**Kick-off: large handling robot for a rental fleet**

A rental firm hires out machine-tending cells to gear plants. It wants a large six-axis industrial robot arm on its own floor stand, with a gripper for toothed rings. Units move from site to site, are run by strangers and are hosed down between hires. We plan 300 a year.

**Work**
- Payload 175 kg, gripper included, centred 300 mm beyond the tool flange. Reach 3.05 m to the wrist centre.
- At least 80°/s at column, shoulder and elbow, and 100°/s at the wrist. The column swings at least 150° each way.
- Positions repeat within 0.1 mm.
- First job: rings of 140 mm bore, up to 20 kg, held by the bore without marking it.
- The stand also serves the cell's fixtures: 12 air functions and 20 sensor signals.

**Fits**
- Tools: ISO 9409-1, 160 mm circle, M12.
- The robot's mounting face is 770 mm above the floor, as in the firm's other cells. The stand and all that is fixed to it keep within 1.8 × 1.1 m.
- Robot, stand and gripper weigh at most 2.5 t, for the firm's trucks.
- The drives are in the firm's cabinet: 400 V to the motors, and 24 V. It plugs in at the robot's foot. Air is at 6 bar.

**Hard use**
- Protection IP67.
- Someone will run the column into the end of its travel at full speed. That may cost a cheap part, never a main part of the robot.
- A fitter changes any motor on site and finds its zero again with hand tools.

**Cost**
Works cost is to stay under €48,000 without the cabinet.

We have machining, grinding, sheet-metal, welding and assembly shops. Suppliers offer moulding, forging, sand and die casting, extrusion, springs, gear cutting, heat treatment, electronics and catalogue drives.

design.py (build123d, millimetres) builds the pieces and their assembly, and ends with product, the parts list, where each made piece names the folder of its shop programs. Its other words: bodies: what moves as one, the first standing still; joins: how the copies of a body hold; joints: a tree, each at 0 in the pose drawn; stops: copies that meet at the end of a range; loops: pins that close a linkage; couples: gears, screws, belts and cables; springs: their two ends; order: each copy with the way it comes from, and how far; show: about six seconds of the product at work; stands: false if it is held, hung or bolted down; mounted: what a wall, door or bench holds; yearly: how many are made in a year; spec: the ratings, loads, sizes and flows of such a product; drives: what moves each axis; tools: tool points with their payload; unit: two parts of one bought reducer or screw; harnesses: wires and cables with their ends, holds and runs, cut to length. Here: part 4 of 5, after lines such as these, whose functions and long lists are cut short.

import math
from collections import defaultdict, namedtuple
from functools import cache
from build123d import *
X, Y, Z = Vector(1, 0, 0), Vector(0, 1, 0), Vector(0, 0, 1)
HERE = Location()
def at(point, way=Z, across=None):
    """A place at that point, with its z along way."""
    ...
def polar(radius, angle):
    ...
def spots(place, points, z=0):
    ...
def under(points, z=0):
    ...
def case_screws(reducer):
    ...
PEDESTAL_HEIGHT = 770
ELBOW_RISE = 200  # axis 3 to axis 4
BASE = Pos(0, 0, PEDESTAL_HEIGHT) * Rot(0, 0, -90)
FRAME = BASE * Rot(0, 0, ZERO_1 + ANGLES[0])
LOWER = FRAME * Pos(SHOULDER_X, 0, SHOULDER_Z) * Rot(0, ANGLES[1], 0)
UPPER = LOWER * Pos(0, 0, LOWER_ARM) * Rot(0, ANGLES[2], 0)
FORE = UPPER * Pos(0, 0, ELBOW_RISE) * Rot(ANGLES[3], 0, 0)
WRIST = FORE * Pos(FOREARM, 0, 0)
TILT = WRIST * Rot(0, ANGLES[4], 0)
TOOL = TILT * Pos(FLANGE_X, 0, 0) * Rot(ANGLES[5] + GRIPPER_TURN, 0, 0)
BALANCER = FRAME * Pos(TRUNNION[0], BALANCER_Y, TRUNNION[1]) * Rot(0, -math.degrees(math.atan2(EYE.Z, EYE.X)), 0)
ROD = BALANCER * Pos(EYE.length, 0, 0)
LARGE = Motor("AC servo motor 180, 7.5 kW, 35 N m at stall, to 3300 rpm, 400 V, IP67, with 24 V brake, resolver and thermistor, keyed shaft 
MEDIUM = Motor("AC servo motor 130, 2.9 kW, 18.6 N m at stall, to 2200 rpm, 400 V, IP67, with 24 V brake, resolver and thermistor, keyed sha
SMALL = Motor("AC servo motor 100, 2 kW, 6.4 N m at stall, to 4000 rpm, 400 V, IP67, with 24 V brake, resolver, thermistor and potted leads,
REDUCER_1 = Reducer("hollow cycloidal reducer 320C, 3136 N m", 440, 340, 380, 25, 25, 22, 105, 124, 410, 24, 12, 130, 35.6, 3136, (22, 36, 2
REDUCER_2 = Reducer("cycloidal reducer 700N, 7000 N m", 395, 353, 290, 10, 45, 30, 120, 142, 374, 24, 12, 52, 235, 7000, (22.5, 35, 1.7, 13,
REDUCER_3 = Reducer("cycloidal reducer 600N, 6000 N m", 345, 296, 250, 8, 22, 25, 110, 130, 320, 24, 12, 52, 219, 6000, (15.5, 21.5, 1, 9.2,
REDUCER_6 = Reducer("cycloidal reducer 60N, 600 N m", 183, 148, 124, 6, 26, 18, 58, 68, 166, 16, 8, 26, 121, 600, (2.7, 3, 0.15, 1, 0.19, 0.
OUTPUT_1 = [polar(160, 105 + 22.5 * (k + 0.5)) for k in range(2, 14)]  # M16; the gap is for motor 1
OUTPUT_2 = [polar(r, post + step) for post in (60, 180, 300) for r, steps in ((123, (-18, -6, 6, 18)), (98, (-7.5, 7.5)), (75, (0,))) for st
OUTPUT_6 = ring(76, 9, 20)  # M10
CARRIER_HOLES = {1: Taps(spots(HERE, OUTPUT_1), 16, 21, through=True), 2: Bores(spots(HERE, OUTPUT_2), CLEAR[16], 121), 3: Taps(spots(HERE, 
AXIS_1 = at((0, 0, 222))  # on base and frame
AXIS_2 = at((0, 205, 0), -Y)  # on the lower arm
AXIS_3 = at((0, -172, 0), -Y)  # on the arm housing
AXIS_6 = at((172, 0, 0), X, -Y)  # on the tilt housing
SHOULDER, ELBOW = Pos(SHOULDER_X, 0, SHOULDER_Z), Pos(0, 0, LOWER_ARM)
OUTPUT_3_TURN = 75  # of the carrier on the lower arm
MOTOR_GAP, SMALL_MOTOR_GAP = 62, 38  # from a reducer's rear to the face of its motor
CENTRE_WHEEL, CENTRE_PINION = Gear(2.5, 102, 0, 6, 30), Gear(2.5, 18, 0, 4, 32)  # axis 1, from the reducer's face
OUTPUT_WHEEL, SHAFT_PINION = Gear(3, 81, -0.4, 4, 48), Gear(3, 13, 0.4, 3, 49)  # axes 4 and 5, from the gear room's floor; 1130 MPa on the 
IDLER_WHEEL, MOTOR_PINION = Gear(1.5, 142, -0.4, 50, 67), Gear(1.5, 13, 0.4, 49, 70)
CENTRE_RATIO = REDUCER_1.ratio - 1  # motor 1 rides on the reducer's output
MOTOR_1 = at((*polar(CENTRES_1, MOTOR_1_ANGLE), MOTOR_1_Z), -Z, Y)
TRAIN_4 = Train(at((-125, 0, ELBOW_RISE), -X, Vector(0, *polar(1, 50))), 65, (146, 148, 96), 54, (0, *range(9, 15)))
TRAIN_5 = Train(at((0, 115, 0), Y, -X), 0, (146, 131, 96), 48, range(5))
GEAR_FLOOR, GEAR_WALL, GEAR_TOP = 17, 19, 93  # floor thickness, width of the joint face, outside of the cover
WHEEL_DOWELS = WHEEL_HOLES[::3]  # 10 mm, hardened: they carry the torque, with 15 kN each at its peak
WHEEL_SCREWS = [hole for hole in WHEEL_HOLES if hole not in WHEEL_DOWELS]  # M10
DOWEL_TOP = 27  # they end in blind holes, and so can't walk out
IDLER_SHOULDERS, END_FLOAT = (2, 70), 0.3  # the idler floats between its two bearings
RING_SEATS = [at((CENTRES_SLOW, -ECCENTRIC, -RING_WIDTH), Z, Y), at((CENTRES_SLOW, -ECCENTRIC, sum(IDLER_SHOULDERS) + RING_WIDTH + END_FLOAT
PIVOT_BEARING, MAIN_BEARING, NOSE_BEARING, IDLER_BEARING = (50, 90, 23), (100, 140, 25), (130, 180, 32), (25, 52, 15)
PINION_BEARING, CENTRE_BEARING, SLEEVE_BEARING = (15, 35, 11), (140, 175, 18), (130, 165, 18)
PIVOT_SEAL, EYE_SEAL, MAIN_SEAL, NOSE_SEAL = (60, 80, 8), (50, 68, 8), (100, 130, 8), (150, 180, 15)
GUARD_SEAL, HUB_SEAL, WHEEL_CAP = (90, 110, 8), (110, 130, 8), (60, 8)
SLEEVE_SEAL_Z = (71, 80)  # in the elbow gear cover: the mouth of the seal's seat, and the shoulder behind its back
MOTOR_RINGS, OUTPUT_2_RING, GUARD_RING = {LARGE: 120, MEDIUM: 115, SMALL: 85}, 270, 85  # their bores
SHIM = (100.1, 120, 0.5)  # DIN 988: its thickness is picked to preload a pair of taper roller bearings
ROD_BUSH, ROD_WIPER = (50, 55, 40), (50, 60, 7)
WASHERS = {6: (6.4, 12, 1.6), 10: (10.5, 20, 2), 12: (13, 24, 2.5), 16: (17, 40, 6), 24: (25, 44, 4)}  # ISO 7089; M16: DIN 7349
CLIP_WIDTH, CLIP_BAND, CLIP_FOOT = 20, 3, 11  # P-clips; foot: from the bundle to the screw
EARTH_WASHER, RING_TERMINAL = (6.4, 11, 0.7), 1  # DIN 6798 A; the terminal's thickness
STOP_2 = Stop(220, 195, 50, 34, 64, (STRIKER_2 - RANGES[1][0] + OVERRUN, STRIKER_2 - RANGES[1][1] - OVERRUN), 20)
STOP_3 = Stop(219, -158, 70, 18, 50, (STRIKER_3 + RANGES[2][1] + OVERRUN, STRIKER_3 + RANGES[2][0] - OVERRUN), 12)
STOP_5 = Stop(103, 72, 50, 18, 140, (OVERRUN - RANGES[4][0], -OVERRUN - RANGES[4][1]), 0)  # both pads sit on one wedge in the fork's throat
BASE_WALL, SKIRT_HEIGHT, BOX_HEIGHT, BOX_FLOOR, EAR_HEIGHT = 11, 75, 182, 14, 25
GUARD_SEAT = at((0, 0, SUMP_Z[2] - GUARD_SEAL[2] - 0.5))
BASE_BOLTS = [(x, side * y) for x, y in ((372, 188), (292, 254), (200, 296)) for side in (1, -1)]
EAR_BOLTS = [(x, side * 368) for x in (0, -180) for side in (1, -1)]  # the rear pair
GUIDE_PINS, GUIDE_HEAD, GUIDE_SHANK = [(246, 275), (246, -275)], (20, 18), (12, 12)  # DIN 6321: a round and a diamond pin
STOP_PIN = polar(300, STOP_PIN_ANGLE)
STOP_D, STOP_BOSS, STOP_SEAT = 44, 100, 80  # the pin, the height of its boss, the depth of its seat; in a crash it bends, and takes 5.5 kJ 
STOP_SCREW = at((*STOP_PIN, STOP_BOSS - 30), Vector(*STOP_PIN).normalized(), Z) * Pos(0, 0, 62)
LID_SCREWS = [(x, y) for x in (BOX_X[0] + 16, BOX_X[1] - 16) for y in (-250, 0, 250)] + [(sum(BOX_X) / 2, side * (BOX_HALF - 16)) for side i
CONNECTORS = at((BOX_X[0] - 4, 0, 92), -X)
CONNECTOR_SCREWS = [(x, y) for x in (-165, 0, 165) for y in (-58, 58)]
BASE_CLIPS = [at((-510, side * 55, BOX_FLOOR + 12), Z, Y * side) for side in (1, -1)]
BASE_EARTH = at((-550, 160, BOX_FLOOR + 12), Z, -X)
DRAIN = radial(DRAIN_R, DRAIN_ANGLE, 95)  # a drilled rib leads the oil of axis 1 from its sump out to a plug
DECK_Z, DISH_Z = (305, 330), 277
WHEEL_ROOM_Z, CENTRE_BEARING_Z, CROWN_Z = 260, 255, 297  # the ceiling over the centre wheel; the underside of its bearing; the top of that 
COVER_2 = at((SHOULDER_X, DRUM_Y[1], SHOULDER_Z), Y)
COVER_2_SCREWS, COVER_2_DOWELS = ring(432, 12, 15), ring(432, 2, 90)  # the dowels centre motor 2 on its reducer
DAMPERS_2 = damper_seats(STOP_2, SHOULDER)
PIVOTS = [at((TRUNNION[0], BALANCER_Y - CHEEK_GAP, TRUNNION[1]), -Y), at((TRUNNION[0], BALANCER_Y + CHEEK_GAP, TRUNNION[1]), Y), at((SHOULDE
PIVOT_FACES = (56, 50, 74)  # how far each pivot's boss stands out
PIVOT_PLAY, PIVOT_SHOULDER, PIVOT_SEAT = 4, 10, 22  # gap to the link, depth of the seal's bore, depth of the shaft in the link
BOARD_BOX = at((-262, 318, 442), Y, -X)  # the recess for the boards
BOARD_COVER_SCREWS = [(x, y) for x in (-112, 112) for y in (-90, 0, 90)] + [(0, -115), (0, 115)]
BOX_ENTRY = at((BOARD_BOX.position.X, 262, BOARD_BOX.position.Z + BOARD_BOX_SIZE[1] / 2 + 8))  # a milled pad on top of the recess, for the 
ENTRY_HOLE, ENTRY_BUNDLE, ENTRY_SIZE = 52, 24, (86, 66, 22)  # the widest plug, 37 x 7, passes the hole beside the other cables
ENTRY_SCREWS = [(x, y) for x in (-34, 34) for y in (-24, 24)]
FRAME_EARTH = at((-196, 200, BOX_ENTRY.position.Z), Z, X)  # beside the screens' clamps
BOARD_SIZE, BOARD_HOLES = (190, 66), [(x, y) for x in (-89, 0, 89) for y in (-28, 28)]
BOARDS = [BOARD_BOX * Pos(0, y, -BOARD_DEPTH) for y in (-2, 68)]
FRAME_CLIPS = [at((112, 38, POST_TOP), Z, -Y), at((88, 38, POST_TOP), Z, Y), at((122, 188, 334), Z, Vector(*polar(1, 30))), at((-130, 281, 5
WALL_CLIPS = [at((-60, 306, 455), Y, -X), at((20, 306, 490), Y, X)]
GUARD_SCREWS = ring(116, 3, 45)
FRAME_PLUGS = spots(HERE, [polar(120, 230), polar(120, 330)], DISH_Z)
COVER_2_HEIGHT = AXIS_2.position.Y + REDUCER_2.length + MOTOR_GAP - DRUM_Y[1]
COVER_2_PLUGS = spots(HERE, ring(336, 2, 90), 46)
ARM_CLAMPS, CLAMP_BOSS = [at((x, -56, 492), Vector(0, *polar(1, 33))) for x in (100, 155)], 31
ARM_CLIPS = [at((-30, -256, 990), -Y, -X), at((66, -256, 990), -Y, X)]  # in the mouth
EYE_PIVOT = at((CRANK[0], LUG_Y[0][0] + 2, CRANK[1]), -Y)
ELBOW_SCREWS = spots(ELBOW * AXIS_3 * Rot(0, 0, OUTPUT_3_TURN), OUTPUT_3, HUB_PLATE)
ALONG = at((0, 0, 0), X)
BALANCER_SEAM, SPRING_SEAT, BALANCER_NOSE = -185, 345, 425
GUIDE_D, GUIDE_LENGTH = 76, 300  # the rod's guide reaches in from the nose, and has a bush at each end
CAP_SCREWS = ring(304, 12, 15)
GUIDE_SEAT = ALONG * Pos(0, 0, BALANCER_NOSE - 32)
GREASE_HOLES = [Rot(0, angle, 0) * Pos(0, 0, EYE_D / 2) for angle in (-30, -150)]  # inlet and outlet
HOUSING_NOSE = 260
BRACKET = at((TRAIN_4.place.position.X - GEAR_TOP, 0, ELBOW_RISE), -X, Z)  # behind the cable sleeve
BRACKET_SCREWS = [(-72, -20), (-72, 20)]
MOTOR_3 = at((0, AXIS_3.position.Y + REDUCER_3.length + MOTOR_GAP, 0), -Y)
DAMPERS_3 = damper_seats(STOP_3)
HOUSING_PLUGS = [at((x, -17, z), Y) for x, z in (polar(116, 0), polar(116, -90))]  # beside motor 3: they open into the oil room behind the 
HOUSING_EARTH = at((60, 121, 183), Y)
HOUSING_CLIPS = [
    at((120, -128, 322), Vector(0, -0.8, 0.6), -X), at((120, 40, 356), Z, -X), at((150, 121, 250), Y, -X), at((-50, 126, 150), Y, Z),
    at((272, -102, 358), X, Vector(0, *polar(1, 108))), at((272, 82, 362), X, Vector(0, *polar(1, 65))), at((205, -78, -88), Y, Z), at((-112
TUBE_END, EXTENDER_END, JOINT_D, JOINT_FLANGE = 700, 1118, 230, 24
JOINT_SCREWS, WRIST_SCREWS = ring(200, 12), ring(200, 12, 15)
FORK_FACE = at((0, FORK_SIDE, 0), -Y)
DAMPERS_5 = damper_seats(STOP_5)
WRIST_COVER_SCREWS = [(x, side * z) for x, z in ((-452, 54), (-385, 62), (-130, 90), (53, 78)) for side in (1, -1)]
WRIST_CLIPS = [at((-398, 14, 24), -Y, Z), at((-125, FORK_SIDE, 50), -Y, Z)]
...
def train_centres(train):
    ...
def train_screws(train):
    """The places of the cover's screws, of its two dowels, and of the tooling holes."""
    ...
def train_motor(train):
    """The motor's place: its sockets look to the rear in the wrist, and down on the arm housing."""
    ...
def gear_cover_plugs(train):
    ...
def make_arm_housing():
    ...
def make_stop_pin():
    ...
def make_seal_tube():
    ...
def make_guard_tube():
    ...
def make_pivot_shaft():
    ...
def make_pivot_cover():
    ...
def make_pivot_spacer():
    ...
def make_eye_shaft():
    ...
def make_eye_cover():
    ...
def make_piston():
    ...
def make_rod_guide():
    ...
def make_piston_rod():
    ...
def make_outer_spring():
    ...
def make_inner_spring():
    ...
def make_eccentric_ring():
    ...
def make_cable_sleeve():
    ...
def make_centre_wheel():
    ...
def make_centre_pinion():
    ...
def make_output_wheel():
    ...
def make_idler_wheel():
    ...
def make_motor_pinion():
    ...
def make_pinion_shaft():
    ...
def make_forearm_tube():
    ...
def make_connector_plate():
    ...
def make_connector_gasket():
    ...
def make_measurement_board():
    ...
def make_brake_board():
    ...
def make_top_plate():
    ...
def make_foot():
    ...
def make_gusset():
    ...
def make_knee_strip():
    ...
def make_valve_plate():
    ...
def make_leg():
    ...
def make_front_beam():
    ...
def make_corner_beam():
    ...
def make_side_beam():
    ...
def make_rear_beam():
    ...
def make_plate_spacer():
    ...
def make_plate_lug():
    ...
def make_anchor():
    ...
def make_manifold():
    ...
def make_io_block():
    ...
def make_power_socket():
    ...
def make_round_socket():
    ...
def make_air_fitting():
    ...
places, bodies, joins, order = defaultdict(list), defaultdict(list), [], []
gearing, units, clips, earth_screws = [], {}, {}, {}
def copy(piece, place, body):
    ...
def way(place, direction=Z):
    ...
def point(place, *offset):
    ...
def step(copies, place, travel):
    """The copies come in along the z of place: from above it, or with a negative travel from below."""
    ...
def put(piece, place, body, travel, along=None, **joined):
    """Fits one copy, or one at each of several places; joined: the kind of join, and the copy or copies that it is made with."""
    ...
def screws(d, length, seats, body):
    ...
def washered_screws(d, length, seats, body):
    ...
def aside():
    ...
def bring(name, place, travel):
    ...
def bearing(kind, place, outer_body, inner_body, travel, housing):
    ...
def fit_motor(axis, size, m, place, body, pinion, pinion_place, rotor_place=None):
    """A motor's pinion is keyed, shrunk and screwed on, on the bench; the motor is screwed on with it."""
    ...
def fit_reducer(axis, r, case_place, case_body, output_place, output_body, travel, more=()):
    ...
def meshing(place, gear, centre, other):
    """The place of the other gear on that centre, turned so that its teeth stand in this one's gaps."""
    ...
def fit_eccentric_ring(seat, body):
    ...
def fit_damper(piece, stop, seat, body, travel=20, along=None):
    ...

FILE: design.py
def fit_train(axis, train, link, body, housing, wheel_place, wheel_body, wheel_screw, driven, cover):
    """The gears of axis 4 or 5, their motor and their cover."""
    room, idler_body = link * train.place, f"idler {axis}"
    _, idler_centre, motor_centre = spots(room, train_centres(train))
    idler = meshing(wheel_place, OUTPUT_WHEEL, idler_centre, SHAFT_PINION)
    pinion = meshing(idler, IDLER_WHEEL, motor_centre, MOTOR_PINION)
    inner = bearing("Idler bearing", idler * Pos(0, 0, IDLER_SHOULDERS[0] - IDLER_BEARING[2]), body, idler_body, 80, fit_eccentric_ring(room * RING_SEATS[0], body))
    put("Shim", wheel_place * Pos(0, 0, 2), wheel_body, 60)
    put(f"Dowel 10x{wheel_screw}", spots(wheel_place, WHEEL_DOWELS, DOWEL_TOP - wheel_screw), wheel_body, wheel_screw + 5, press=driven)
    wheel = put("Output wheel", wheel_place, wheel_body, 60)
    screws(10, wheel_screw, spots(wheel_place, WHEEL_SCREWS, OUTPUT_WHEEL.z1 - OUTPUT_WHEEL_CUTS[0].sunk), wheel_body)
    if train.bend:
        put("Cable sleeve", wheel_place, wheel_body, 60, press=wheel)
    else:  # it keeps the oil out of the hollow hub
        put("Wheel cap", wheel_place * Pos(0, 0, OUTPUT_WHEEL.z1 - 1 - WHEEL_CAP[1]), wheel_body, 30, press=wheel)
    aside()
    shaft = put("Pinion shaft", idler, idler_body, 50)
    idler_wheel = put("Idler wheel", idler, idler_body, 50, press=shaft)
    bring(idler_body, room, 90)
    fit_motor(axis, "Medium", MEDIUM, link * train_motor(train), body, "Motor pinion", pinion, pinion * Pos(0, 0, -GEAR_FLOOR))
    cover_screws, dowels, _ = train_screws(train)
    put("Dowel 6", spots(room, dowels, train.rim - 10), body, 20, press=housing)
    aside()
    lid = put(cover, room, body, 50)
    outer = bearing("Idler bearing", idler * Pos(0, 0, IDLER_SHOULDERS[1]), body, idler_body, -40, fit_eccentric_ring(room * RING_SEATS[1], body))
    steady = bearing("Pinion bearing", pinion * Pos(0, 0, MOTOR_PINION.z1), body, f"rotor {axis}", -40, lid)
    if train.bend:
        put("Pivot seal", room * at((0, 0, SLEEVE_SEAL_Z[1]), -Z), body, 40, press=lid)  # its lip faces the oil
    bring(cover, room, 60)
    screws(6, 20, spots(room, cover_screws, train.rim + 10), body)
    put("Oil plug", [room * plug for plug in gear_cover_plugs(train)], body, 20)
    joins.extend([[shaft, inner, "press"], [shaft, outer, "press"], [units[f"motor {axis}"]["pinion"], steady, "press"]])
    gearing.append((idler_body, body, idler, axis, f"axis {axis}", -OUTPUT_WHEEL.teeth / SHAFT_PINION.teeth, shaft, wheel, False))
    gearing.append((f"rotor {axis}", body, pinion, axis, idler_body, -IDLER_WHEEL.teeth / MOTOR_PINION.teeth, units[f"motor {axis}"]["pinion"], idler_wheel, False))


def fit_coaxial_motor(axis, size, m, r, place, body, pinion):
    fit_motor(axis, size, m, place, body, pinion, place)
    gearing.append((f"rotor {axis}", body, place, axis, f"axis {axis}", r.ratio, units[f"motor {axis}"]["pinion"], f"Reducer {axis} crank-1", True))


def fit_pivot(pivot, face, body):
    place = FRAME * pivot
    put("Pivot seal", place * Pos(0, 0, 1), "frame", 90, press="Frame-1")
    put("Pivot spacer", place, body, 90)
    inner = bearing("Pivot bearing", place * Pos(0, 0, PIVOT_SHOULDER), "frame", body, 80, "Frame-1")
    put("Pivot shaft", place, body, 110, press=inner)
    screws(16, 70, [place * Pos(0, 0, 23)], body)
    if body == "balancer":
        put("End cap", place * Pos(0, 0, face - 8), "frame", 20, press="Frame-1")
    else:
        put("Pivot cover", place * Pos(0, 0, face), "frame", 30, press="Frame-1")

def fit_clip(name, d, seat, body, travel=20):
    clips[name] = put(f"Clip {d}", seat, body, travel), seat * clip_eye(d)
    put("Screw M6x12", seat * Pos(0, 0, CLIP_BAND), body, travel)


def fit_earth_screw(name, seat, body):
    """The washer's teeth bite through the paint; the ring terminal lies between it and the screw's head."""
    terminal = seat * Pos(0, 0, EARTH_WASHER[2])
    earth_screws[name] = put("Earth lock washer", seat, body, 20), terminal
    screws(6, 12, [terminal * Pos(0, 0, RING_TERMINAL)], body)


def fit_pedestal():
    (_, front), (side, rear), _ = LEGS
    feet = put("Foot", spots(HERE, LEGS), "base", 50)
    legs = [put("Leg", at((x, y, FOOT_THICKNESS), X, Z), "base", 50, HERE, weld=foot) for (x, y), foot in zip(LEGS, feet)]
    beams = [put("Front beam", Pos(BEAM_CORNER - side, front, BEAM_Z), "base", 150, weld=legs[0])]
    for hand, leg in ((1, legs[1]), (-1, legs[2])):
        turn = Pos(0, 0, BEAM_Z) * Rot(0, 90 - 90 * hand, 0)
        beams.append(put("Corner beam", turn * Pos(side - BEAM_CORNER, front) * Rot(0, 0, 45), "base", 150, HERE, weld=beams[0]))
        beams.append(put("Side beam", turn * Pos(side, front + BEAM_CORNER) * Rot(0, 0, 90), "base", 150, HERE, weld=[beams[-1], leg]))
        knee = at((hand * side, rear - LEG / 2, BEAM_Z - BEAM_HEIGHT / 2), X, -Y)
        gussets = [put("Gusset", knee * Pos(0, 0, z), "base", math.copysign(40, z), weld=[leg, beams[-1]]) for z in (50, -50 - GUSSET_THICKNESS)]
        slope = Vector(KNEE[0] - 12, 12 - KNEE[1]).normalized()
        put("Knee strip", knee * at((KNEE[0] / 2 + 6, KNEE[1] / 2 + 6, 0), Z.cross(slope), slope) * Pos(0, 0, -GUSSET_THICKNESS), "base", 20, weld=gussets)
    beams.append(put("Rear beam", Pos(LEG / 2 - side, rear, BEAM_Z), "base", 150, weld=[beams[2], beams[4]]))
    put("Plate spacer", spots(VALVE_PLATE_AT, VALVE_SCREWS), "base", 30, weld=beams[0])
    lugs = spots(HERE, LUGS, BEAM_Z + BEAM_HEIGHT / 2 - LUG_LENGTH)
    for lug, (x, y) in zip(lugs, LUGS):
        put("Plate lug", lug, "base", 150, weld=beams[0 if y < front + LEG else 2 if x > 0 else 4])
    put("Levelling shim", [lug * Pos(0, 0, LUG_LENGTH) for lug in lugs], "base", 20)
    put("Top plate", Pos(0, 0, PEDESTAL_HEIGHT - TOP_THICKNESS), "base", 50)
    washered_screws(16, 130, [lug * Rot(180, 0, 0) for lug in lugs], "base")
    put("Anchor", [anchor for foot in spots(HERE, LEGS) for anchor in spots(foot, ANCHORS, FOOT_THICKNESS)], "base", 40)
    put("Valve plate", VALVE_PLATE_AT, "base", 100)
    screws(8, 16, spots(VALVE_PLATE_AT, VALVE_SCREWS, VALVE_THICKNESS), "base")
    put("Manifold", spots(VALVE_PLATE_AT, MANIFOLDS, VALVE_THICKNESS), "base", 30)
    put("IO block", spots(VALVE_PLATE_AT, IO_BLOCKS, VALVE_THICKNESS), "base", 30)
    screws(5, 30, [VALVE_PLATE_AT * screw * Pos(0, 0, 22) for screw in FITTING_SCREWS], "base")


def fit_base_and_frame():
    for pin, place in zip(("Guide pin", "Diamond pin"), spots(BASE, GUIDE_PINS)):
        put(pin, place, "base", 30, press="Top plate-1")
    put("Base", BASE, "base", 60)
    for length, seats in ((120, spots(BASE, BASE_BOLTS, SKIRT_HEIGHT - 2)), (70, spots(BASE, EAR_BOLTS, EAR_HEIGHT))):
        put("Washer M24", seats, "base", 20)
        put(f"Bolt M24x{length}", [seat * Pos(0, 0, WASHERS[24][2]) for seat in seats], "base", length + 5)
    put("Stop pin", BASE * Pos(*STOP_PIN, STOP_BOSS), "base", STOP_SEAT + 20)
    screws(8, 45, [BASE * STOP_SCREW * Pos(0, 0, 4.97)], "base")
    fit_clip("base", 20, BASE * BASE_CLIPS[0], "base")
    fit_clip("dress base", 20, BASE * BASE_CLIPS[1], "base")
    fit_earth_screw("base earth", BASE * BASE_EARTH, "base")
    panel = BASE * CONNECTOR_PANEL
    put("Connector gasket", BASE * CONNECTORS, "base", 30)
    put("Connector plate", panel, "base", 30)
    screws(6, 12, spots(panel, CONNECTOR_SCREWS, PANEL), "base")
    put("Power socket", panel * Pos(*POWER_SOCKET, PANEL), "base", 30)
    put("Round socket", spots(panel, ROUND_SOCKETS, PANEL), "base", 30)
    put("Air fitting", spots(panel, AIR_FITTINGS, PANEL), "base", 30)
    screws(4, 8, [panel * screw * Pos(0, 0, 4) for screw in SOCKET_SCREWS], "base")

    case, output = BASE * AXIS_1, FRAME * AXIS_1
    sleeve = copy("Reducer 1 sleeve", output, "centre gear")
    put("Guard seal", BASE * GUARD_SEAT, "base", 100, press="Base-1")
    fit_reducer(1, REDUCER_1, case, "base", output, "frame", 250, [sleeve, copy("Reducer 1 sleeve bearing", output * Pos(0, 0, SLEEVE_BEARING_Z), "frame")])
    screws(12, 45, spots(case, case_screws(REDUCER_1), -REDUCER_1.nose), "base")
    put("Drain plug", BASE * DRAIN * Pos(0, 0, -1), "base", 20)
    wheel = put("Centre wheel", output, "centre gear", 30)
    put("Screw M8x25", spots(output, SLEEVE_SCREWS, CENTRE_HUB[1] - CENTRE_WHEEL_CUTS[0].sunk), "centre gear", 60)
    joins.append([wheel, bearing("Centre bearing", FRAME * Pos(0, 0, CENTRE_BEARING_Z), "frame", "centre gear", 30, "Frame-1"), "press"])
    put("Frame", FRAME, "frame", 100)
    screws(16, 75, spots(FRAME, OUTPUT_1, DISH_Z), "frame")
    aside()
    put("Seal tube", FRAME * Pos(0, 0, CROWN_Z), "frame", 50)
    put(f"O-ring {GUARD_RING}", FRAME * Pos(0, 0, CROWN_Z + sum(GUARD_GROOVE[1:]) / 2), "frame", -220)
    bring("seal tube", FRAME, 230)
    put("Guard tube", FRAME * Pos(0, 0, CROWN_Z + GUARD_FLANGE), "frame", 230)
    washered_screws(6, 20, spots(FRAME, GUARD_SCREWS, CROWN_Z + 2 * GUARD_FLANGE), "frame")
    put("Oil plug", [FRAME * plug for plug in FRAME_PLUGS], "frame", 20)
    for name, d, seat in zip(("frame", "dress frame", "branch", "box", "wall 1", "wall 2"), (28, 20, 28, 28, 14, 14), FRAME_CLIPS + WALL_CLIPS):
        fit_clip(name, d, FRAME * seat, "frame", 80)
    fit_earth_screw("frame earth", FRAME * FRAME_EARTH, "frame")
    pinion = meshing(output, CENTRE_WHEEL, FRAME * MOTOR_1, CENTRE_PINION) * Pos(0, 0, PINION_DROP) * Rot(180, 0, 0)
    fit_motor(1, "Large", LARGE, FRAME * MOTOR_1, "frame", "Centre pinion", pinion)
    gearing.append(("centre gear", "frame", output, 1, "axis 1", CENTRE_RATIO, sleeve, "Reducer 1 crank-1", True))
    gearing.append(("rotor 1", "frame", pinion, 1, "centre gear", -CENTRE_WHEEL.teeth / CENTRE_PINION.teeth, "Centre pinion-1", wheel, False))
    for piece, board in zip(("Measurement board", "Brake board"), BOARDS):
        put("Standoff", spots(FRAME * board, BOARD_HOLES), "frame", 20)
        put(piece, FRAME * board * Pos(0, 0, STANDOFF), "frame", 150)
        screws(3, 6, spots(FRAME * board, BOARD_HOLES, STANDOFF + BOARD_THICKNESS), "frame")


def fit_lower_arm_and_balancer():
    case, cover = FRAME * SHOULDER * AXIS_2, FRAME * COVER_2
    fit_damper("Damper", STOP_2, FRAME * DAMPERS_2[0], "frame", 400, FRAME)
    order.append({"put": [copy("Lower arm", LOWER, "lower arm")], "path": [way(FRAME, move) for move in (Vector(-70, 0, 70), Z * 420)]})  # down behind the upper abutment
    fit_reducer(2, REDUCER_2, case, "frame", LOWER * AXIS_2, "lower arm", -160)
    screws(12, 50, spots(cover, case_screws(REDUCER_2), REDUCER_2.flange - 85), "frame")
    screws(16, 150, [seat * Rot(180, 0, 0) for seat in spots(LOWER * AXIS_2, OUTPUT_2, -REDUCER_2.body)], "lower arm")
    fit_pivot(PIVOTS[2], PIVOT_FACES[2], "lower arm")
    fit_damper("Damper", STOP_2, FRAME * DAMPERS_2[1], "frame")
    put("Dowel 10x24", spots(cover, COVER_2_DOWELS, -16), "frame", 25, press="Frame-1")
    put("Gearbox cover", cover, "frame", 40)
    screws(10, 30, spots(cover, COVER_2_SCREWS, 14), "frame")
    put("Oil plug", [cover * plug for plug in COVER_2_PLUGS], "frame", 20)
    fit_coaxial_motor(2, "Large", LARGE, REDUCER_2, cover * at((0, 0, COVER_2_HEIGHT), -Z, -X), "frame", "Reducer 2 input gear")
    for name, d, screw in zip(("arm", "dress arm"), (28, 20), ARM_CLAMPS):
        seat = screw * at((0, 0, -CLAMP_BOSS), -Z)
        clips[name] = copy(f"Clamp {d}", LOWER * seat, "lower arm"), LOWER * seat * clamp_eye(d)
        stations = [seat.position, (seat * Pos(0, 0, 30)).position, Vector(70, -225, 760), Vector(18, -250, 900), Vector(18, -250, 1080), Vector(18, -400, 1080)]
        order.append({"put": [clips[name][0]], "path": [way(LOWER, b - a) for a, b in zip(stations, stations[1:])]})  # down from the mouth
        screws(8, 40, [LOWER * screw], "lower arm")
    for name, d, seat in zip(("mouth", "dress mouth"), (28, 20), ARM_CLIPS):
        fit_clip(name, d, LOWER * seat, "lower arm", 280)
        order[-2] = {"put": order[-2]["put"], "path": [way(LOWER, move) for move in (Y * -20, Z * 50, Y * -150)]}  # in through the middle of the mouth, then down

    axis, nose, rod_axis, eye = BALANCER * ALONG, BALANCER * GUIDE_SEAT, ROD * ALONG, ROD * at((0, 0, 0), -Y)
    aside()  # the balancer is shut under a press
    housing = put("Balancer housing", BALANCER, "balancer", 50)
    aside()
    guide = put("Rod guide", nose, "balancer", 50)
    for z, travel in ((2 - ROD_BUSH[2], 60), (-GUIDE_LENGTH, -60)):
        put("Rod bush", nose * Pos(0, 0, z), "balancer", travel, press=guide)
    put("Rod wiper", nose * Pos(0, 0, 2), "balancer", 20, press=guide)
    bring("rod guide", nose, GUIDE_LENGTH + 40)
    joins.append([guide, housing, "press"])
    for spring, rise in (("Outer spring", 0), ("Inner spring", SPRING_STEP)):
        put(spring, axis * Pos(0, 0, SPRING_SEAT - SPRING_LENGTH + rise), "balancer", -600)
    put("Piston rod", rod_axis, "rod", -720)
    put("Piston", rod_axis * Pos(0, 0, PISTON_X), "rod", -60)
    rod_eye = put("Rod eye", ROD, "rod", 60, axis)
    cap = BALANCER * at((BALANCER_SEAM, 0, 0), X)
    put("Balancer cap", cap, "balancer", -140)
    screws(8, 80, spots(cap * Rot(180, 0, 0), CAP_SCREWS, 68), "balancer")
    half = PIVOT_BEARING[2] / 2
    put("Eye seal", eye * Pos(0, 0, -half - 11), "rod", 70, press=rod_eye)
    inner = bearing("Pivot bearing", eye * Pos(0, 0, -half), "rod", "lower arm", 60, rod_eye)
    put("O-ring 85", eye * Pos(0, 0, half + 2), "rod", 40)
    eye_cover = put("Eye cover", eye * Pos(0, 0, half), "rod", 30, press=rod_eye)
    put("Eye seal", eye * Pos(0, 0, half + 11) * Rot(180, 0, 0), "rod", -30, press=eye_cover)
    for hole in GREASE_HOLES:
        screws(6, 12, [ROD * hole], "rod")
    bring("balancer", FRAME, 330)
    for pivot, face in zip(PIVOTS[:2], PIVOT_FACES):
        fit_pivot(pivot, face, "balancer")
    put("Eye shaft", LOWER * EYE_PIVOT, "lower arm", 135, press=inner)
    screws(16, 140, [LOWER * EYE_PIVOT * Pos(0, 0, -12)], "lower arm")


def fit_upper_arm():
    case, tube = UPPER * AXIS_3, FORE * ALONG
    aside()
    housing = put("Arm housing", UPPER, "arm housing", 50)
    front = bearing("Nose bearing", tube * Pos(0, 0, NOSE_BEARING_X), "arm housing", "forearm", 70, housing)
    put("Nose seal", tube * Pos(0, 0, HOUSING_NOSE - 1) * Rot(180, 0, 0), "arm housing", -30, press=housing)
    rear = bearing("Main bearing", UPPER * TRAIN_4.place * Pos(0, 0, 2 - MAIN_BEARING[2]), "arm housing", "forearm", 80, housing)
    put("Forearm tube", FORE, "forearm", 420, tube, press=[front, rear])
    fit_train(4, TRAIN_4, UPPER, "arm housing", housing, FORE * at((TRAIN_4.place.position.X, 0, 0), -X), "forearm", 40, "Forearm tube-1", "Elbow gear cover")
    fit_reducer(3, REDUCER_3, case, "arm housing", LOWER * ELBOW * AXIS_3 * Rot(0, 0, OUTPUT_3_TURN), "lower arm", 140)
    screws(12, 45, spots(case, case_screws(REDUCER_3), -REDUCER_3.nose), "arm housing")
    for seat in DAMPERS_3:
        fit_damper("Elbow damper", STOP_3, UPPER * seat, "arm housing")
    bring("upper arm", case, -60)
    screws(12, 45, [LOWER * seat for seat in ELBOW_SCREWS], "lower arm")
    put("Oil plug", [UPPER * plug for plug in HOUSING_PLUGS], "arm housing", 20)
    fit_coaxial_motor(3, "Large", LARGE, REDUCER_3, UPPER * MOTOR_3, "arm housing", "Reducer 3 input gear")
    put("Cable bracket", UPPER * BRACKET, "arm housing", 30)
    screws(6, 12, spots(UPPER * BRACKET, BRACKET_SCREWS, SHEET), "arm housing")
    names = ("elbow", "top", "left", "rear", "dress elbow", "dress top", "dress chin", "dress rear", "sleeve", "dress sleeve")
    for name, d, seat in zip(names, (28, 28, 28, *[20] * 7), HOUSING_CLIPS + [BRACKET * clip for clip in BRACKET_CLIPS]):
        fit_clip(name, d, UPPER * seat, "arm housing")
    put("Nut M6", [UPPER * BRACKET * clip * at((0, 0, -SHEET), -Z) for clip in BRACKET_CLIPS], "arm housing", 15)
    fit_earth_screw("arm earth", UPPER * HOUSING_EARTH, "arm housing")
    put("Centring ring", FORE * TUBE_FACE, "forearm", 20)
    put("Extender", FORE, "forearm", 30, tube)
    for seat in spots(FORE * EXTENDER_BACK, JOINT_SCREWS, JOINT_FLANGE):
        screws(12, 45, [seat], "forearm")
    put("Centring ring", FORE * EXTENDER_FACE, "forearm", 20)


def fit_wrist():
    case, output, right = TILT * AXIS_6, TOOL * at((-FLANGE_DEPTH, 0, 0), X), WRIST * FORK_FACE
    aside()
    fork = put("Wrist fork", WRIST, "forearm", 50)
    for seat in DAMPERS_5:
        fit_damper("Wrist damper", STOP_5, WRIST * seat, "forearm")
    aside()
    put("Tilt housing", TILT, "tilt", 50)
    fit_reducer(6, REDUCER_6, case, "tilt", output, "tool", 50)
    screws(8, 30, spots(case, case_screws(REDUCER_6), -REDUCER_6.nose), "tilt")
    fit_coaxial_motor(6, "Small", SMALL, REDUCER_6, TILT * MOTOR_6, "tilt", "Reducer 6 input gear")
    put("Tilt gasket", TILT * TILT_BACK, "tilt", 80)
    put("Tilt cover", TILT * TILT_LID, "tilt", 80)
    screws(5, 16, spots(TILT * TILT_LID, TILT_COVER_SCREWS, 8), "tilt")
    put("Oil plug", TILT * TILT_PLUG, "tilt", 20)
    bring("tilting unit", WRIST * ALONG, 320)
    for cheek, side, hub in zip((WRIST * TRAIN_5.place, right), TILT_SIDES, ("Tilt hub", "Cable hub")):
        seat = cheek * Pos(0, 0, 2 - MAIN_BEARING[2])
        put("Main seal", seat * Pos(0, 0, -MAIN_SEAL[2]), "forearm", 90, press=fork)
        inner = bearing("Main bearing", seat, "forearm", "tilt", 80, fork)
        put(hub, TILT * side, "tilt", 100, press=inner)
    screws(10, 60, spots(TILT * TILT_SIDES[1], WHEEL_SCREWS, 38), "tilt")
    aside()
    seal_ring = put("Seal ring", right, "forearm", 30)
    put("Hub seal", right * at((0, 0, SEAL_RING_HEIGHT), -Z), "forearm", -20, press=seal_ring)
    for hole in GREASE_WAYS:
        screws(5, 8, [right * hole], "forearm")
    bring("seal ring", right, 30)
    put("Screw M4x12", spots(right, SEAL_RING_SCREWS, SEAL_RING_HEIGHT - SEAL_RING_CUTS[0].sunk), "forearm", 30)
    fit_train(5, TRAIN_5, WRIST, "forearm", fork, TILT * TRAIN_5.place, "tilt", 80, "Tilt housing-1", "Wrist gear cover")
    fit_clip("wrist", 20, WRIST * WRIST_CLIPS[0], "forearm")
    fit_clip("cheek", 10, WRIST * WRIST_CLIPS[1], "forearm")
    put("Tool flange", output, "tool", 30)
    screws(10, 25, spots(output, OUTPUT_6, FLANGE_DEPTH - 8 - FLANGE_CUTS[0].sunk), "tool")
    bring("wrist", WRIST * ALONG, 40)
    for seat in spots(FORE * at((EXTENDER_END, 0, 0), -X), WRIST_SCREWS, JOINT_FLANGE):
        screws(12, 45, [seat], "forearm")
    fit_clip("dress forearm", 40, FORE * EXTENDER_CLIP, "forearm")


def fit_covers():
    """These go on after the harness."""
    right, channel = WRIST * WRIST_LID, FORE * CHANNEL
    put("Channel", channel, "forearm", -60)
    screws(6, 12, [FORE * tap * Pos(0, 0, CHANNEL_SHEET) for tap in CHANNEL_TAPS], "forearm")
    put("Wrist gasket", WRIST * FORK_FACE, "forearm", 60)
    put("Wrist cover", right, "forearm", 60)
    screws(6, 25, spots(right, WRIST_COVER_SCREWS, 16), "forearm")
    fit_clip("dress wrist", 40, right * COVER_CLIP, "forearm")
    put("Dress grommet", FORE * DRESS_EXIT, "forearm", 30, press="Extender-1")
    put("Entry frame", FRAME * BOX_ENTRY, "frame", 20)
    screws(5, 30, spots(FRAME * BOX_ENTRY, ENTRY_SCREWS, ENTRY_SIZE[2]), "frame")
    put("Board gasket", FRAME * BOARD_BOX, "frame", 20)
    aside()
    put("Board cover", FRAME * BOARD_LID, "frame", 30)
    put("Keypad", FRAME * KEYPAD, "frame", 20)
    screws(4, 12, [FRAME * KEYPAD * seat for seat in under(KEYPAD_SCREWS, -SHEET)], "frame")
    bring("board cover", FRAME * BOARD_LID, 30)
    screws(6, 12, spots(FRAME * BOARD_LID, BOARD_COVER_SCREWS, SHEET), "frame")


def fit_gripper():
    face, chuck, underside = TOOL * ALONG, TOOL * CHUCK, TOOL * UNDERSIDE
    put("Pilot", face, "tool", 20)
    put("Dowel 12", face * Pos(*TOOL_HOLES[0], -14), "tool", 20, press="Tool flange-1")
    aside()
    adapter = put("Adapter", face, "tool", 30)
    box = put("Gripper body", TOOL, "tool", 30, face, weld=adapter)
    put("Post", spots(underside, POSTS), "tool", 30, weld=box)
    bring("gripper", face, 30)
    screws(12, 40, spots(face, ADAPTER_SCREWS, ADAPTER_THICKNESS), "tool")
    put("Mandrel", underside, "tool", 30)
    washered_screws(12, 100, [underside * Pos(0, 0, MANDREL_SECTION[-1][1])], "tool")
    put("Nut M12", underside * at((0, 0, -BOX_SECTION[2]), -Z), "tool", 20)
    put("Pusher ring", underside * Pos(0, 0, POST_LENGTH), "tool", 30)
    washered_screws(10, 40, spots(underside, POSTS, POST_LENGTH + 30 - PUSHER_CUTS[0].sunk), "tool")
    step([copy("Chuck", chuck, "tool"), *(copy("Jaw", chuck * Rot(0, 0, angle), f"jaw {k}") for k, angle in enumerate(JAW_ANGLES, 1))], chuck, 30)
    screws(8, 80, spots(chuck, CHUCK_SCREWS, CHUCK_HEIGHT - 8), "tool")
    for k, angle in enumerate(JAW_ANGLES, 1):
        finger = chuck * Rot(0, 0, angle) * Pos(JAW_R, 0, JAW_TOP)
        core = put("Finger", finger, f"jaw {k}", 30)
        put("Finger sleeve", finger, f"jaw {k}", 80, press=core)
        screws(10, 60, [finger * Pos(0, 0, FINGER_SECTION[-1][1])], f"jaw {k}")
    put("Manifold", TOOL * TOOL_VALVES, "tool", 30)
    screws(5, 30, spots(TOOL * TOOL_VALVES, MANIFOLD_SCREWS, 22), "tool")
    fit_clip("dress tool", 40, TOOL * TOOL_CLIP, "tool")
    put("Lid gasket", BASE * Pos(0, 0, BOX_HEIGHT), "base", 20)
    put("Base lid", BASE * BASE_LID, "base", 20)
    screws(6, 12, spots(BASE * BASE_LID, LID_SCREWS, SHEET), "base")


fit_pedestal()
fit_base_and_frame()
fit_lower_arm_and_balancer()
fit_upper_arm()
fit_wrist()
fit_covers()
fit_gripper()


# ---- Wiring. The controller stands in a cabinet of its own; its cables end at the base's three sockets.
# Motors: six servo drives, 400 V, 18.4 / 18.4 / 18.4 / 7 / 7 / 4.5 A, each through the power socket and a screened four-core cable of its own.
#   Axis 1 turns 170 degrees over the 340 mm that lie along it, 500 a metre. Jacketed cable bears 200 and single cores 1100, so the jackets end on the frame,
#   in sealed boots, and the cores go on loose to the socket in a tinned copper braid. That braid joins the six screens to the socket's housing;
#   at the motors they end on the plugs' shells.
#   The cabinet's stop circuit opens RELEASE, and drops the drives' contactors once the spring brakes have closed.
# +24VB and RELEASE: cabinet, 24 V 3.8 A, through the power socket to the brake board, and from there in a pair to each brake's own plug.
#   +24VB has a 5 A fuse on the board; each button of the keypad switches it to one brake while the enable button is held.
# +24V: cabinet, 0.2 A, through the signal socket to the measurement board, which excites and reads each resolver and thermistor by a screened cable,
#   and sends the drives all six angles 8000 times a second. Without it, the board's cell goes on counting turns.
#   The screens are clamped all round in the entry frame, on the earthed frame, and each pair has a return of its own.
# Dress pack: 24 V 0.3 A, fieldbus and air at 6 bar, from the base to the valves on the gripper.

SERIAL_NETS, BRAKE_NETS = ["+24V", "GND", "BUS_A", "BUS_B"], ["+24VB", "0V", "RELEASE", "0V"]
KEY_NETS = [*(f"KEY{axis}" for axis in range(1, 7)), "ENABLE", "0V"]
COLOURS = ("white", "brown", "green", "yellow", "grey", "pink", "blue", "red")  # DIN 47100
POWER_COLOURS, RESOLVER_PLUG, BRAKE_PLUG = ("black", "brown", "green-yellow", "grey"), "M12 8", "M8 3"


def resolver_nets(axis):
    """Four twisted pairs. Three resolvers share an exciter; the six thermistors are in series."""
    group = 1 + (axis > 3)
    return [f"EXC{group}", "GND", f"SIN{axis}", f"SIN{axis}_N", f"COS{axis}", f"COS{axis}_N", f"PTC{axis}", f"PTC{axis + 1}"]


def motor_nets(axis):
    return [f"U{axis}", f"V{axis}", "PE", f"W{axis}"]


def holds(*names):
    return {name: {"by": clips[name][0], "at": point(clips[name][1]), "along": way(clips[name][1], Y)} for name in names}


def end(on, by, mouth, **more):
    return {"on": on, "by": by, "at": point(mouth), "out": way(mouth), "row": way(mouth, X), **more}


def led(link, *points):
    """Where the fitter leads a run, in a link's frame."""
    return [point(link, *p) for p in points]


def behind_panel(x, y, depth=14):
    return BASE * CONNECTOR_PANEL * Pos(x, y, PANEL - depth) * Rot(180, 0, 0)


def cable(kind, start, finish, nets, first_pins, second_pins, amps, colours=COLOURS):
    return {"kind": kind, "from": start, "to": finish, "cores": [[net, str(a), str(b), colour, 0 if net == "PE" else amps] for net, a, b, colour in zip(nets, first_pins, second_pins, colours)]}


def loose_cores(jacketed):
    """The cores of a cable, from the end of its jacket down through axis 1 to the power socket."""
    size = jacketed["kind"].split()[0].partition("x")[2]
    return [[net, f"power.{pin}", f"jackets.{pin}", f"{size} mm2 {colour} PTFE flex 600 V", amps] for net, pin, _, colour, amps in jacketed["cores"]]


def inline_plugs(out, other):
    """Motor 6 is plugged in behind motor 5, under the wrist cover."""
    plugs = (("motor 6", SMALL.plug, 20), ("resolver 6", RESOLVER_PLUG, 50), ("brake 6", BRAKE_PLUG, -6))
    return {name: {"body": "forearm", "by": plug, "at": point(WRIST, -235, -142, z), "out": way(WRIST, out), "row": way(WRIST), "mates": f"{other}.{name}"} for name, plug, z in plugs}

def main_harness():
    ends = {
        "power": end("Connector plate-1", "heavy-duty 40", behind_panel(*POWER_SOCKET), drawn="Power socket-1", amps=40),
        "signal": end("Connector plate-1", "M23 12", behind_panel(*ROUND_SOCKETS[0]), drawn="Round socket-1"),
        **{name: {"board": "Measurement board-1", "ref": f"J{k}"} for k, name in enumerate(("serial", "resolvers 1-3", "resolvers 4-6"), 1)},
        **{name: {"board": "Brake board-1", "ref": f"J{k}"} for k, name in enumerate(("brake supply", "brakes 1-3", "brakes 4-6", "keys"), 1)},
        "keypad": end("Keypad-1", "Micro-Fit 2x5", FRAME * KEYPAD * Rot(180, 0, 0)),
        "jackets": {"by": "strip", "body": "frame", "at": point(clips["frame"][1], 0, -22, 0), "along": way(clips["frame"][1], Y)},
        **{name: {"on": washer, "by": "ring M6", "at": point(seat), "out": way(seat, X), "row": way(seat)} for name, (washer, seat) in earth_screws.items()},
    }
    wires = [["PE", f"power.{pin}", f"{name}.1", "2.5 mm2 green-yellow flex"] for pin, name in enumerate(earth_screws, 38)]
    wires += [[net, f"keys.{pin}", f"keypad.{pin}", f"AWG24 {colour}", 0.01] for pin, (net, colour) in enumerate(zip(KEY_NETS, COLOURS), 1)]
    cables = [cable(kind, start, finish, nets[k:k + 2], (pin + k, pin + k + 1), (1 + k, 2 + k), amps) for k in (0, 2) for kind, start, pin, finish, nets, amps in (
        ("2x0.14 PTFE screened robot cable", "signal", 1, "serial", SERIAL_NETS, 0.2), ("2x0.75 PTFE robot cable", "jackets", 11, "brake supply", BRAKE_NETS, 3.8))]
    for k, first_pin in enumerate((1, 5, 17, 21, 25, 29), 1):
        unit, m = units[f"motor {k}"], units[f"motor {k}"]["motor"]
        power, resolver, brake = (unit["place"] * mouth for mouth in motor_sockets(m))
        ends |= {f"motor {k}": end(unit["sockets"], m.plug, power), f"resolver {k}": end(unit["sockets"], RESOLVER_PLUG, resolver), f"brake {k}": end(unit["sockets"], BRAKE_PLUG, brake)}
        if m is SMALL:
            ends |= inline_plugs(-X, "Motor 6 leads")
        group, slot, row = ("1-3", k, 3) if k < 4 else ("4-6", k - 3, 4)
        cables += [
            cable(f"{m.cable} screened robot cable, 600 V", "jackets", f"motor {k}", motor_nets(k), range(first_pin, first_pin + 4), (1, 2, 3, 6), m.amps, POWER_COLOURS),
            cable("2x0.34 robot cable", f"brakes {group}", f"brake {k}", [f"BRK{k}", "0V"], (slot, slot + row), (1, 3), m.brake_amps),
            cable("8x0.14 screened robot cable", f"resolvers {group}", f"resolver {k}", resolver_nets(k), range(8 * slot - 7, 8 * slot + 1), range(1, 9), 0.05)]
    wires += [wire for jacketed in cables if jacketed["from"] == "jackets" for wire in loose_cores(jacketed)]
    axis_1 = ["power", 220, "base", 953, *led(BASE, (-260, 20, 35), (-110, 10, 28), (-35, 6, 50), (-12, 6, 130), (-12, 6, 290)), *led(FRAME, (20, 25, 395)), "jackets"]
    trunk = [
        ["jackets", 22, "frame", 215, *led(FRAME, (180, 80, 385), (142, 120, 355)), "branch", 205, *led(FRAME, (50, 250, 358)), "breakout"],
        ["breakout", 192, "box", 310, *led(FRAME, (-187, 257, 675)), "entry"],
        ["branch", 860, *led(FRAME, (150, 100, 395), (220, 70, 465)), *led(LOWER, (-10, 66, -20), (70, 45, 170), (100, -35, 345)), "arm", 585, *led(LOWER, (110, -205, 640), (20, -250, 840)), "mouth"],
        ["mouth", 800, *led(LOWER, (0, -330, 1120), (70, -370, 1230), (160, -280, 1320)), "elbow"],
        ["elbow", 210, *led(UPPER, (145, -70, 385)), "top", 205, *led(UPPER, (165, 125, 345)), "left", 315, *led(UPPER, (140, 145, 150), (50, 140, 129)), "rear"],
        ["rear", 450, *led(UPPER, (-140, 165, 115), (-255, 150, 125), (-312, 85, 165)), "sleeve"],
        ["sleeve", 1480, *led(UPPER, (-120, 12, ELBOW_RISE)), *led(FORE, (300, 5, -15), (900, 0, -15)), "wrist"],
    ]
    motor_tails = (  # hold, lengths to the power, the resolver and the brake plug, way
        ("wall 1", 195, 215, 220, led(FRAME, (-42, 326, 497), (-40, 370, 545))), ("wall 2", 465, 480, 480, led(FRAME, (20, 400, 570), (70, 610, 550))),
        ("left", 340, 385, 400, led(UPPER, (215, 190, 110), (235, 255, 35))), ("left", 245, 260, 295, led(UPPER, (130, 185, 105))), ("wrist", 125, 185, 115, []))
    board_tails = (("serial", 215, -50, 40), ("resolvers 1-3", 205, -25, 30), ("resolvers 4-6", 210, 15, 30), ("brake supply", 180, -40, 60), ("brakes 1-3", 145, -10, 70), ("brakes 4-6", 145, 10, 70))
    runs = [
        {"via": axis_1, "cover": "grey braid"}, *({"via": via, "cover": "braid"} for via in trunk), ["signal", 215, "base"],
        ["power", 190, "base earth"], ["box", 140, *led(FRAME, (-130, 215, 590)), "frame earth"], ["left", 140, "arm earth"], ["keys", 260, *led(FRAME * BOARD_BOX, (70, -30, -60)), "keypad"],
        ["breakout", 300, *led(FRAME, (45, 285, 380), (15, 340, 385), (-36, 322, 412)), "wall 1"], ["breakout", 320, *led(FRAME, (65, 285, 385), (45, 345, 415)), "wall 2"],
        *(["entry", length, *led(FRAME * BOARD_BOX, (x, y, -50)), name] for name, length, x, y in board_tails),
        *([hold, length, *points, f"{plug} {k}"] for k, (hold, *lengths, points) in enumerate(motor_tails, 1) for plug, length in zip(("motor", "resolver", "brake"), lengths)),
        *(["wrist", length, *led(WRIST, (-360, -50, z), (-350, -115, z), (-320, -142, z)), name] for name, length, z in (("motor 6", 230, 25), ("resolver 6", 250, 45), ("brake 6", 260, 0))),
    ]
    ends["motor 5"]["exit"] = way(WRIST, Y)
    held = holds(*(name for name in clips if not name.startswith(("dress", "cheek"))))
    held |= {"breakout": {"at": point(FRAME, -50, 255, 372), "along": way(FRAME, -X)},
             "entry": {"by": "Entry frame-1", "after": "Entry frame-1", "at": point(FRAME * BOX_ENTRY, 0, 0, ENTRY_SIZE[2] / 2), "along": way(FRAME)}}
    return {"name": "Main harness", "after": "Clip 40-1", "ends": ends, "runs": runs, "wires": wires, "cables": cables, "holds": held}


def motor_6_leads():
    """They come with the motor, leave through the cable hub, and loop round axis 5."""
    unit = units["motor 6"]
    ends = {name: end(unit["sockets"], "lead", unit["place"] * mouth) for name, mouth in zip(("winding", "resolver"), motor_sockets(SMALL))} | inline_plugs(X, "Main harness")
    cables = [cable(f"{SMALL.cable} screened robot cable, 600 V", "winding", "motor 6", motor_nets(6), range(1, 5), (1, 2, 3, 6), SMALL.amps, POWER_COLOURS),
              cable("2x0.34 robot cable", "winding", "brake 6", ["BRK6", "0V"], (5, 6), (1, 3), SMALL.brake_amps),
              cable("8x0.14 screened robot cable", "resolver", "resolver 6", resolver_nets(6), range(1, 9), range(1, 9), 0.05)]
    runs = [["cheek", 490, *led(WRIST, (-20, -138, 72), (58, -138, 38), (58, -138, -25), (22, -140, -32)), "winding"],
            ["cheek", 455, *led(WRIST, (-20, -135, 72), (58, -138, 38), (58, -138, -25), (18, -140, -32)), "resolver"],
            ["cheek", 72, "motor 6"], ["cheek", 78, "resolver 6"], ["cheek", 100, "brake 6"]]
    return {"name": "Motor 6 leads", "after": "Clip 40-1", "ends": ends, "runs": runs, "cables": cables, "holds": holds("cheek")}


def dress_pack():
    valves = TOOL * TOOL_VALVES
    ends = {"bus": end("Connector plate-1", "M23 12", behind_panel(*ROUND_SOCKETS[1]), drawn="Round socket-2"), "node": end("Manifold-3", "M12 5", valves * Pos(-55, -6, 62) * Rot(0, 0, 90), exit=way(valves, -X))}
    cables = [cable("yellow 4x0.14 PTFE screened robot cable", "bus", "node", ["+24VT", "0VT", "CAN_H", "CAN_L"], range(1, 5), range(2, 6), 0.3)]
    for k, colour in enumerate(("blue", "black")):  # supply and exhaust
        ends |= {f"air {k + 1}": end(f"Air fitting-{k + 1}", "fitting", behind_panel(*AIR_FITTINGS[k], 17)), f"port {k + 1}": end("Manifold-3", "fitting", valves * Pos(-82, 50 * k - 25, 22))}
        cables.append({"kind": f"{colour} PU hose 10x7", "d": 10, "from": f"air {k + 1}", "to": f"port {k + 1}"})
    runs = [
        ["bus", 215, "dress base"], ["air 1", 240, "dress base"], ["air 2", 230, "dress base"],
        {"via": ["dress base", 965, *led(BASE, (-260, -25, 38), (-90, -22, 35), (-5, -14, 75), (15, -10, 160), (15, -10, 270)), *led(FRAME, (15, -10, 390)), "dress frame",
                 835, *led(LOWER, (-10, 17, -20), (70, 0, 170), (150, -95, 330)), "dress arm", 590, *led(LOWER, (135, -245, 640), (65, -265, 840)), "dress mouth"], "cover": "braid"},
        {"via": ["dress mouth", 930, *led(LOWER, (45, -340, 1100), (120, -420, 1180), (260, -310, 1240)), "dress elbow"], "cover": "sleeve"},
        ["dress elbow", 180, "dress top", 790, *led(UPPER, (370, 200, 250), (425, 180, 70), (380, 60, -85)), "dress chin"],
        {"via": ["dress chin", 430, *led(UPPER, (130, -5, -130), (-20, 5, -130), (-88, 5, -100)), "dress rear", 405, *led(UPPER, (-255, -10, 45), (-315, -20, 145)), "dress sleeve",
                 1585, *led(UPPER, (-120, -12, ELBOW_RISE)), *led(FORE, (300, -5, 15), (760, -10, 15), (868, 15, 5), (890, 70, 0), (891, 105, 0), (925, 165, 40), (970, 145, 105), (981, 80, 119)), "dress forearm"], "cover": "braid"},
        # The jointed carrier round the wrist is a conduit, with slack for the whole ranges of axes 5 and 6
        {"via": ["dress forearm", 325, *led(FORE, (1000, -110, 105), (1070, -170, 35)), "dress wrist",
                 1320, *led(Pos(WRIST.position), (-215, -320, 240), (-205, -480, 20), (-50, -540, -85), (120, -460, -55), (212, -290, 20)), "dress tool"], "cover": "conduit 32"},
        *(["dress tool", length, *led(TOOL, (85, -85, z)), name] for name, length, z in (("node", 240, 185), ("port 1", 250, 185), ("port 2", 325, 205))),
    ]
    return {"name": "Dress pack", "after": "Clip 40-3", "ends": ends, "runs": runs, "cables": cables, "holds": holds(*(name for name in clips if name.startswith("dress")))}


def gripper_hoses():
    """They open and shut the jaws."""
    ports = [(TOOL * TOOL_VALVES * at((x, -48, 11), -Y), TOOL * CHUCK * at((*polar(CHUCK_D / 2, angle), 36), Vector(*polar(1, angle)), Z)) for x, angle in ((-36, 104), (2, 76))]
    return [{"name": f"Gripper hose {k}", "ends": {"valve": end("Manifold-3", "fitting", valve), "cylinder": end("Chuck-1", "fitting", cylinder)}, "runs": [["valve", 125, "cylinder"]],
             "cables": [{"kind": "green PU hose 6x4", "d": 6, "from": "valve", "to": "cylinder"}]} for k, (valve, cylinder) in enumerate(ports, 1)]


def pedestal_cables():
    """Fieldbus and 24 V from the cell, looped from each block and manifold to the next."""
    # These valves and blocks serve the cell's fixtures, whose hoses and sensor leads are left out
    blocks = [(f"IO block-{k}", [place * Pos(*IO_PORTS[port], 32) for port in (3, 0)]) for k, place in enumerate(places["IO block"], 1)]
    manifolds = [(f"Manifold-{k}", [place * Pos(-55, y, 62) for y in (-28, 14)]) for k, place in enumerate(places["Manifold"][:2], 1)]
    chain, kind = blocks[::-1] + manifolds, {"kind": "yellow M12 cordset", "d": 5, "from": "a", "to": "b", "amps": 1.5}
    feed = {"by": "open", "at": point(VALVE_PLATE_AT, 243, -200, -90), "out": [0, 0, 1]}
    result = [{"name": "Cell cable", "ends": {"a": feed, "b": end(chain[0][0], "M12 5", chain[0][1][0])}, "cables": [kind], "runs": [["a", 340, *led(VALVE_PLATE_AT, (243, -80, 0), (240, -60, 100)), "b"]]}]
    for k, ((first, (_, out)), (second, (into, _))) in enumerate(zip(chain, chain[1:]), 1):
        sag = (out.position + into.position) / 2 + Vector(0, -85, -45)
        result.append({"name": f"Bus link {k}", "ends": {"a": end(first, "M12 5", out), "b": end(second, "M12 5", into)}, "cables": [kind], "runs": [["a", round((out.position - into.position).length + 80, -1), point(Pos(sag)), "b"]]})
    return result


def copies(piece, solid):
    return [place * solid for place in places[piece]]


if __name__ == "__main__":
    assembly = Compound(children=[
        *copies("Foot", make_foot()),  # Foot
        *copies("Leg", make_leg()),  # Leg
        *copies("Front beam", make_front_beam()),  # Front beam
        *copies("Corner beam", make_corner_beam()),  # Corner beam
        *copies("Side beam", make_side_beam()),  # Side beam
        *copies("Gusset", make_gusset()),  # Gusset
        *copies("Knee strip", make_knee_strip()),  # Knee strip
        *copies("Rear beam", make_rear_beam()),  # Rear beam
        *copies("Plate spacer", make_plate_spacer()),  # Plate spacer
        *copies("Plate lug", make_plate_lug()),  # Plate lug
        *copies("Levelling shim", make_ring(*LUG_SHIM)),  # Levelling shim
        *copies("Washer M16", make_ring(*WASHERS[16])),  # Washer M16
        *copies("Top plate", make_top_plate()),  # Top plate
        *copies("Anchor", make_anchor()),  # Anchor
        *copies("Valve plate", make_valve_plate()),  # Valve plate
        *copies("Manifold", make_manifold()),  # Manifold
        *copies("IO block", make_io_block()),  # IO block
        *copies("Guide pin", make_guide_pin()),  # Guide pin
        *copies("Diamond pin", make_guide_pin(diamond=True)),  # Diamond pin
        *copies("Base", make_base()),  # Base
        *copies("Washer M24", make_ring(*WASHERS[24])),  # Washer M24
        *copies("Bolt M24x120", make_hexagon(36, 15, 24, 120)),  # Bolt M24x120
        *copies("Bolt M24x70", make_hexagon(36, 15, 24, 70)),  # Bolt M24x70
        *copies("Stop pin", make_stop_pin()),  # Stop pin
        *copies("Earth lock washer", make_ring(*EARTH_WASHER)),  # Earth lock washer
        *copies("Connector gasket", make_connector_gasket()),  # Connector gasket
        *copies("Connector plate", make_connector_plate()),  # Connector plate
        *copies("Power socket", make_power_socket()),  # Power socket
        *copies("Round socket", make_round_socket()),  # Round socket
        *copies("Air fitting", make_air_fitting()),  # Air fitting
        *copies("Reducer 1 sleeve", make_input_sleeve()),  # Reducer 1 sleeve
        *copies("Reducer 1 case", make_reducer_case(REDUCER_1)),  # Reducer 1 case
        *copies("Reducer 1 carrier", make_reducer_carrier(REDUCER_1, CARRIER_HOLES[1], hollow=True)),  # Reducer 1 carrier
        *copies("Reducer 1 bearing", make_reducer_bearing(REDUCER_1)),  # Reducer 1 bearing
        *copies("Reducer 1 disc", make_reducer_disc(REDUCER_1)),  # Reducer 1 disc
        *copies("Reducer 1 crank", make_reducer_crank(REDUCER_1)),  # Reducer 1 crank
        *copies("Guard seal", make_seal(*GUARD_SEAL)),  # Guard seal
        *copies("Reducer 1 sleeve bearing", make_ring(*SLEEVE_BEARING)),  # Reducer 1 sleeve bearing
        *copies("O-ring 335", make_o_ring(335)),  # O-ring 335
        *copies("Centre bearing outer ring", make_outer_ring(*CENTRE_BEARING)),  # Centre bearing outer ring
        *copies("Centre bearing inner ring", make_inner_ring(*CENTRE_BEARING)),  # Centre bearing inner ring
        *copies("Centre wheel", make_centre_wheel()),  # Centre wheel
        *copies("Frame", make_frame()),  # Frame
        *copies("Seal tube", make_seal_tube()),  # Seal tube
        *copies("Guard tube", make_guard_tube()),  # Guard tube
        *copies("O-ring 85", make_o_ring(85)),  # O-ring 85
        *copies("Washer M6", make_ring(*WASHERS[6])),  # Washer M6
        *copies("Oil plug", make_oil_plug()),  # Oil plug
        *copies("Drain plug", make_drain_plug()),  # Drain plug
        *copies("Large motor housing", make_motor_housing(LARGE)),  # Large motor housing
        *copies("Large motor stator", make_motor_stator(LARGE)),  # Large motor stator
        *copies("Large motor brake", make_motor_brake(LARGE)),  # Large motor brake
        *copies("Large motor resolver", make_motor_resolver(LARGE)),  # Large motor resolver
        *copies("Large motor cover", make_motor_cover(LARGE)),  # Large motor cover
        *copies("Large motor bearing", make_motor_bearing(LARGE)),  # Large motor bearing
        *copies("Large motor rotor", make_motor_rotor(LARGE)),  # Large motor rotor
        *copies("Centre pinion", make_centre_pinion()),  # Centre pinion
        *copies("O-ring 120", make_o_ring(120)),  # O-ring 120
        *copies("Standoff", make_hexagon(5.5, STANDOFF, 3, 6, 6)),  # Standoff
        *copies("Measurement board", make_measurement_board()),  # Measurement board
        *copies("Brake board", make_brake_board()),  # Brake board
        *copies("Damper", make_damper(STOP_2)),  # Damper
        *copies("Lower arm", make_lower_arm()),  # Lower arm
        *copies("Reducer 2 case", make_reducer_case(REDUCER_2)),  # Reducer 2 case
        *copies("Reducer 2 carrier", make_reducer_carrier(REDUCER_2, CARRIER_HOLES[2])),  # Reducer 2 carrier
        *copies("Reducer 2 bearing", make_reducer_bearing(REDUCER_2)),  # Reducer 2 bearing
        *copies("Reducer 2 disc", make_reducer_disc(REDUCER_2)),  # Reducer 2 disc
        *copies("Reducer 2 crank", make_reducer_crank(REDUCER_2)),  # Reducer 2 crank
        *copies("O-ring 348", make_o_ring(348)),  # O-ring 348
        *copies("O-ring 270", make_o_ring(270)),  # O-ring 270
        *copies("Pivot seal", make_seal(*PIVOT_SEAL)),  # Pivot seal
        *copies("Pivot spacer", make_pivot_spacer()),  # Pivot spacer
        *copies("Pivot bearing outer ring", make_outer_ring(*PIVOT_BEARING)),  # Pivot bearing outer ring
        *copies("Pivot bearing inner ring", make_inner_ring(*PIVOT_BEARING)),  # Pivot bearing inner ring
        *copies("Pivot shaft", make_pivot_shaft()),  # Pivot shaft
        *copies("End cap", make_end_cap()),  # End cap
        *copies("Pivot cover", make_pivot_cover()),  # Pivot cover
        *copies("Gearbox cover", make_gearbox_cover()),  # Gearbox cover
        *copies("Dowel 10x24", make_dowel(10, 24)),  # Dowel 10x24
        *copies("Reducer 2 input gear", make_input_gear(REDUCER_2, LARGE, MOTOR_GAP)),  # Reducer 2 input gear
        *copies("Balancer housing", make_balancer_housing()),  # Balancer housing
        *copies("Rod guide", make_rod_guide()),  # Rod guide
        *copies("Rod bush", make_ring(*ROD_BUSH)),  # Rod bush
        *copies("Rod wiper", make_ring(*ROD_WIPER)),  # Rod wiper
        *copies("Outer spring", make_outer_spring()),  # Outer spring
        *copies("Inner spring", make_inner_spring()),  # Inner spring
        *copies("Piston rod", make_piston_rod()),  # Piston rod
        *copies("Piston", make_piston()),  # Piston
        *copies("Rod eye", make_rod_eye()),  # Rod eye
        *copies("Balancer cap", make_balancer_cap()),  # Balancer cap
        *copies("Eye seal", make_seal(*EYE_SEAL)),  # Eye seal
        *copies("Eye cover", make_eye_cover()),  # Eye cover
        *copies("Eye shaft", make_eye_shaft()),  # Eye shaft
        *copies("Arm housing", make_arm_housing()),  # Arm housing
        *copies("Nose bearing outer ring", make_outer_ring(*NOSE_BEARING)),  # Nose bearing outer ring
        *copies("Nose bearing inner ring", make_inner_ring(*NOSE_BEARING)),  # Nose bearing inner ring
        *copies("Nose seal", make_seal(*NOSE_SEAL)),  # Nose seal
        *copies("Main bearing outer ring", make_outer_ring(*MAIN_BEARING)),  # Main bearing outer ring
        *copies("Main bearing inner ring", make_inner_ring(*MAIN_BEARING)),  # Main bearing inner ring
        *copies("Forearm tube", make_forearm_tube()),  # Forearm tube
        *copies("Eccentric ring", make_eccentric_ring()),  # Eccentric ring
        *copies("Idler bearing outer ring", make_outer_ring(*IDLER_BEARING)),  # Idler bearing outer ring
        *copies("Idler bearing inner ring", make_inner_ring(*IDLER_BEARING)),  # Idler bearing inner ring
        *copies("Shim", make_ring(*SHIM)),  # Shim
        *copies("Output wheel", make_output_wheel()),  # Output wheel
        *copies("Dowel 10x40", make_dowel(10, 40)),  # Dowel 10x40
        *copies("Dowel 10x80", make_dowel(10, 80)),  # Dowel 10x80
        *copies("Cable sleeve", make_cable_sleeve()),  # Cable sleeve
        *copies("Pinion shaft", make_pinion_shaft()),  # Pinion shaft
        *copies("Idler wheel", make_idler_wheel()),  # Idler wheel
        *copies("Medium motor housing", make_motor_housing(MEDIUM)),  # Medium motor housing
        *copies("Medium motor stator", make_motor_stator(MEDIUM)),  # Medium motor stator
        *copies("Medium motor brake", make_motor_brake(MEDIUM)),  # Medium motor brake
        *copies("Medium motor resolver", make_motor_resolver(MEDIUM)),  # Medium motor resolver
        *copies("Medium motor cover", make_motor_cover(MEDIUM)),  # Medium motor cover
        *copies("Medium motor bearing", make_motor_bearing(MEDIUM)),  # Medium motor bearing
        *copies("Medium motor rotor", make_motor_rotor(MEDIUM)),  # Medium motor rotor
        *copies("Motor pinion", make_motor_pinion()),  # Motor pinion
        *copies("Pinion bearing outer ring", make_outer_ring(*PINION_BEARING)),  # Pinion bearing outer ring
        *copies("Pinion bearing inner ring", make_inner_ring(*PINION_BEARING)),  # Pinion bearing inner ring
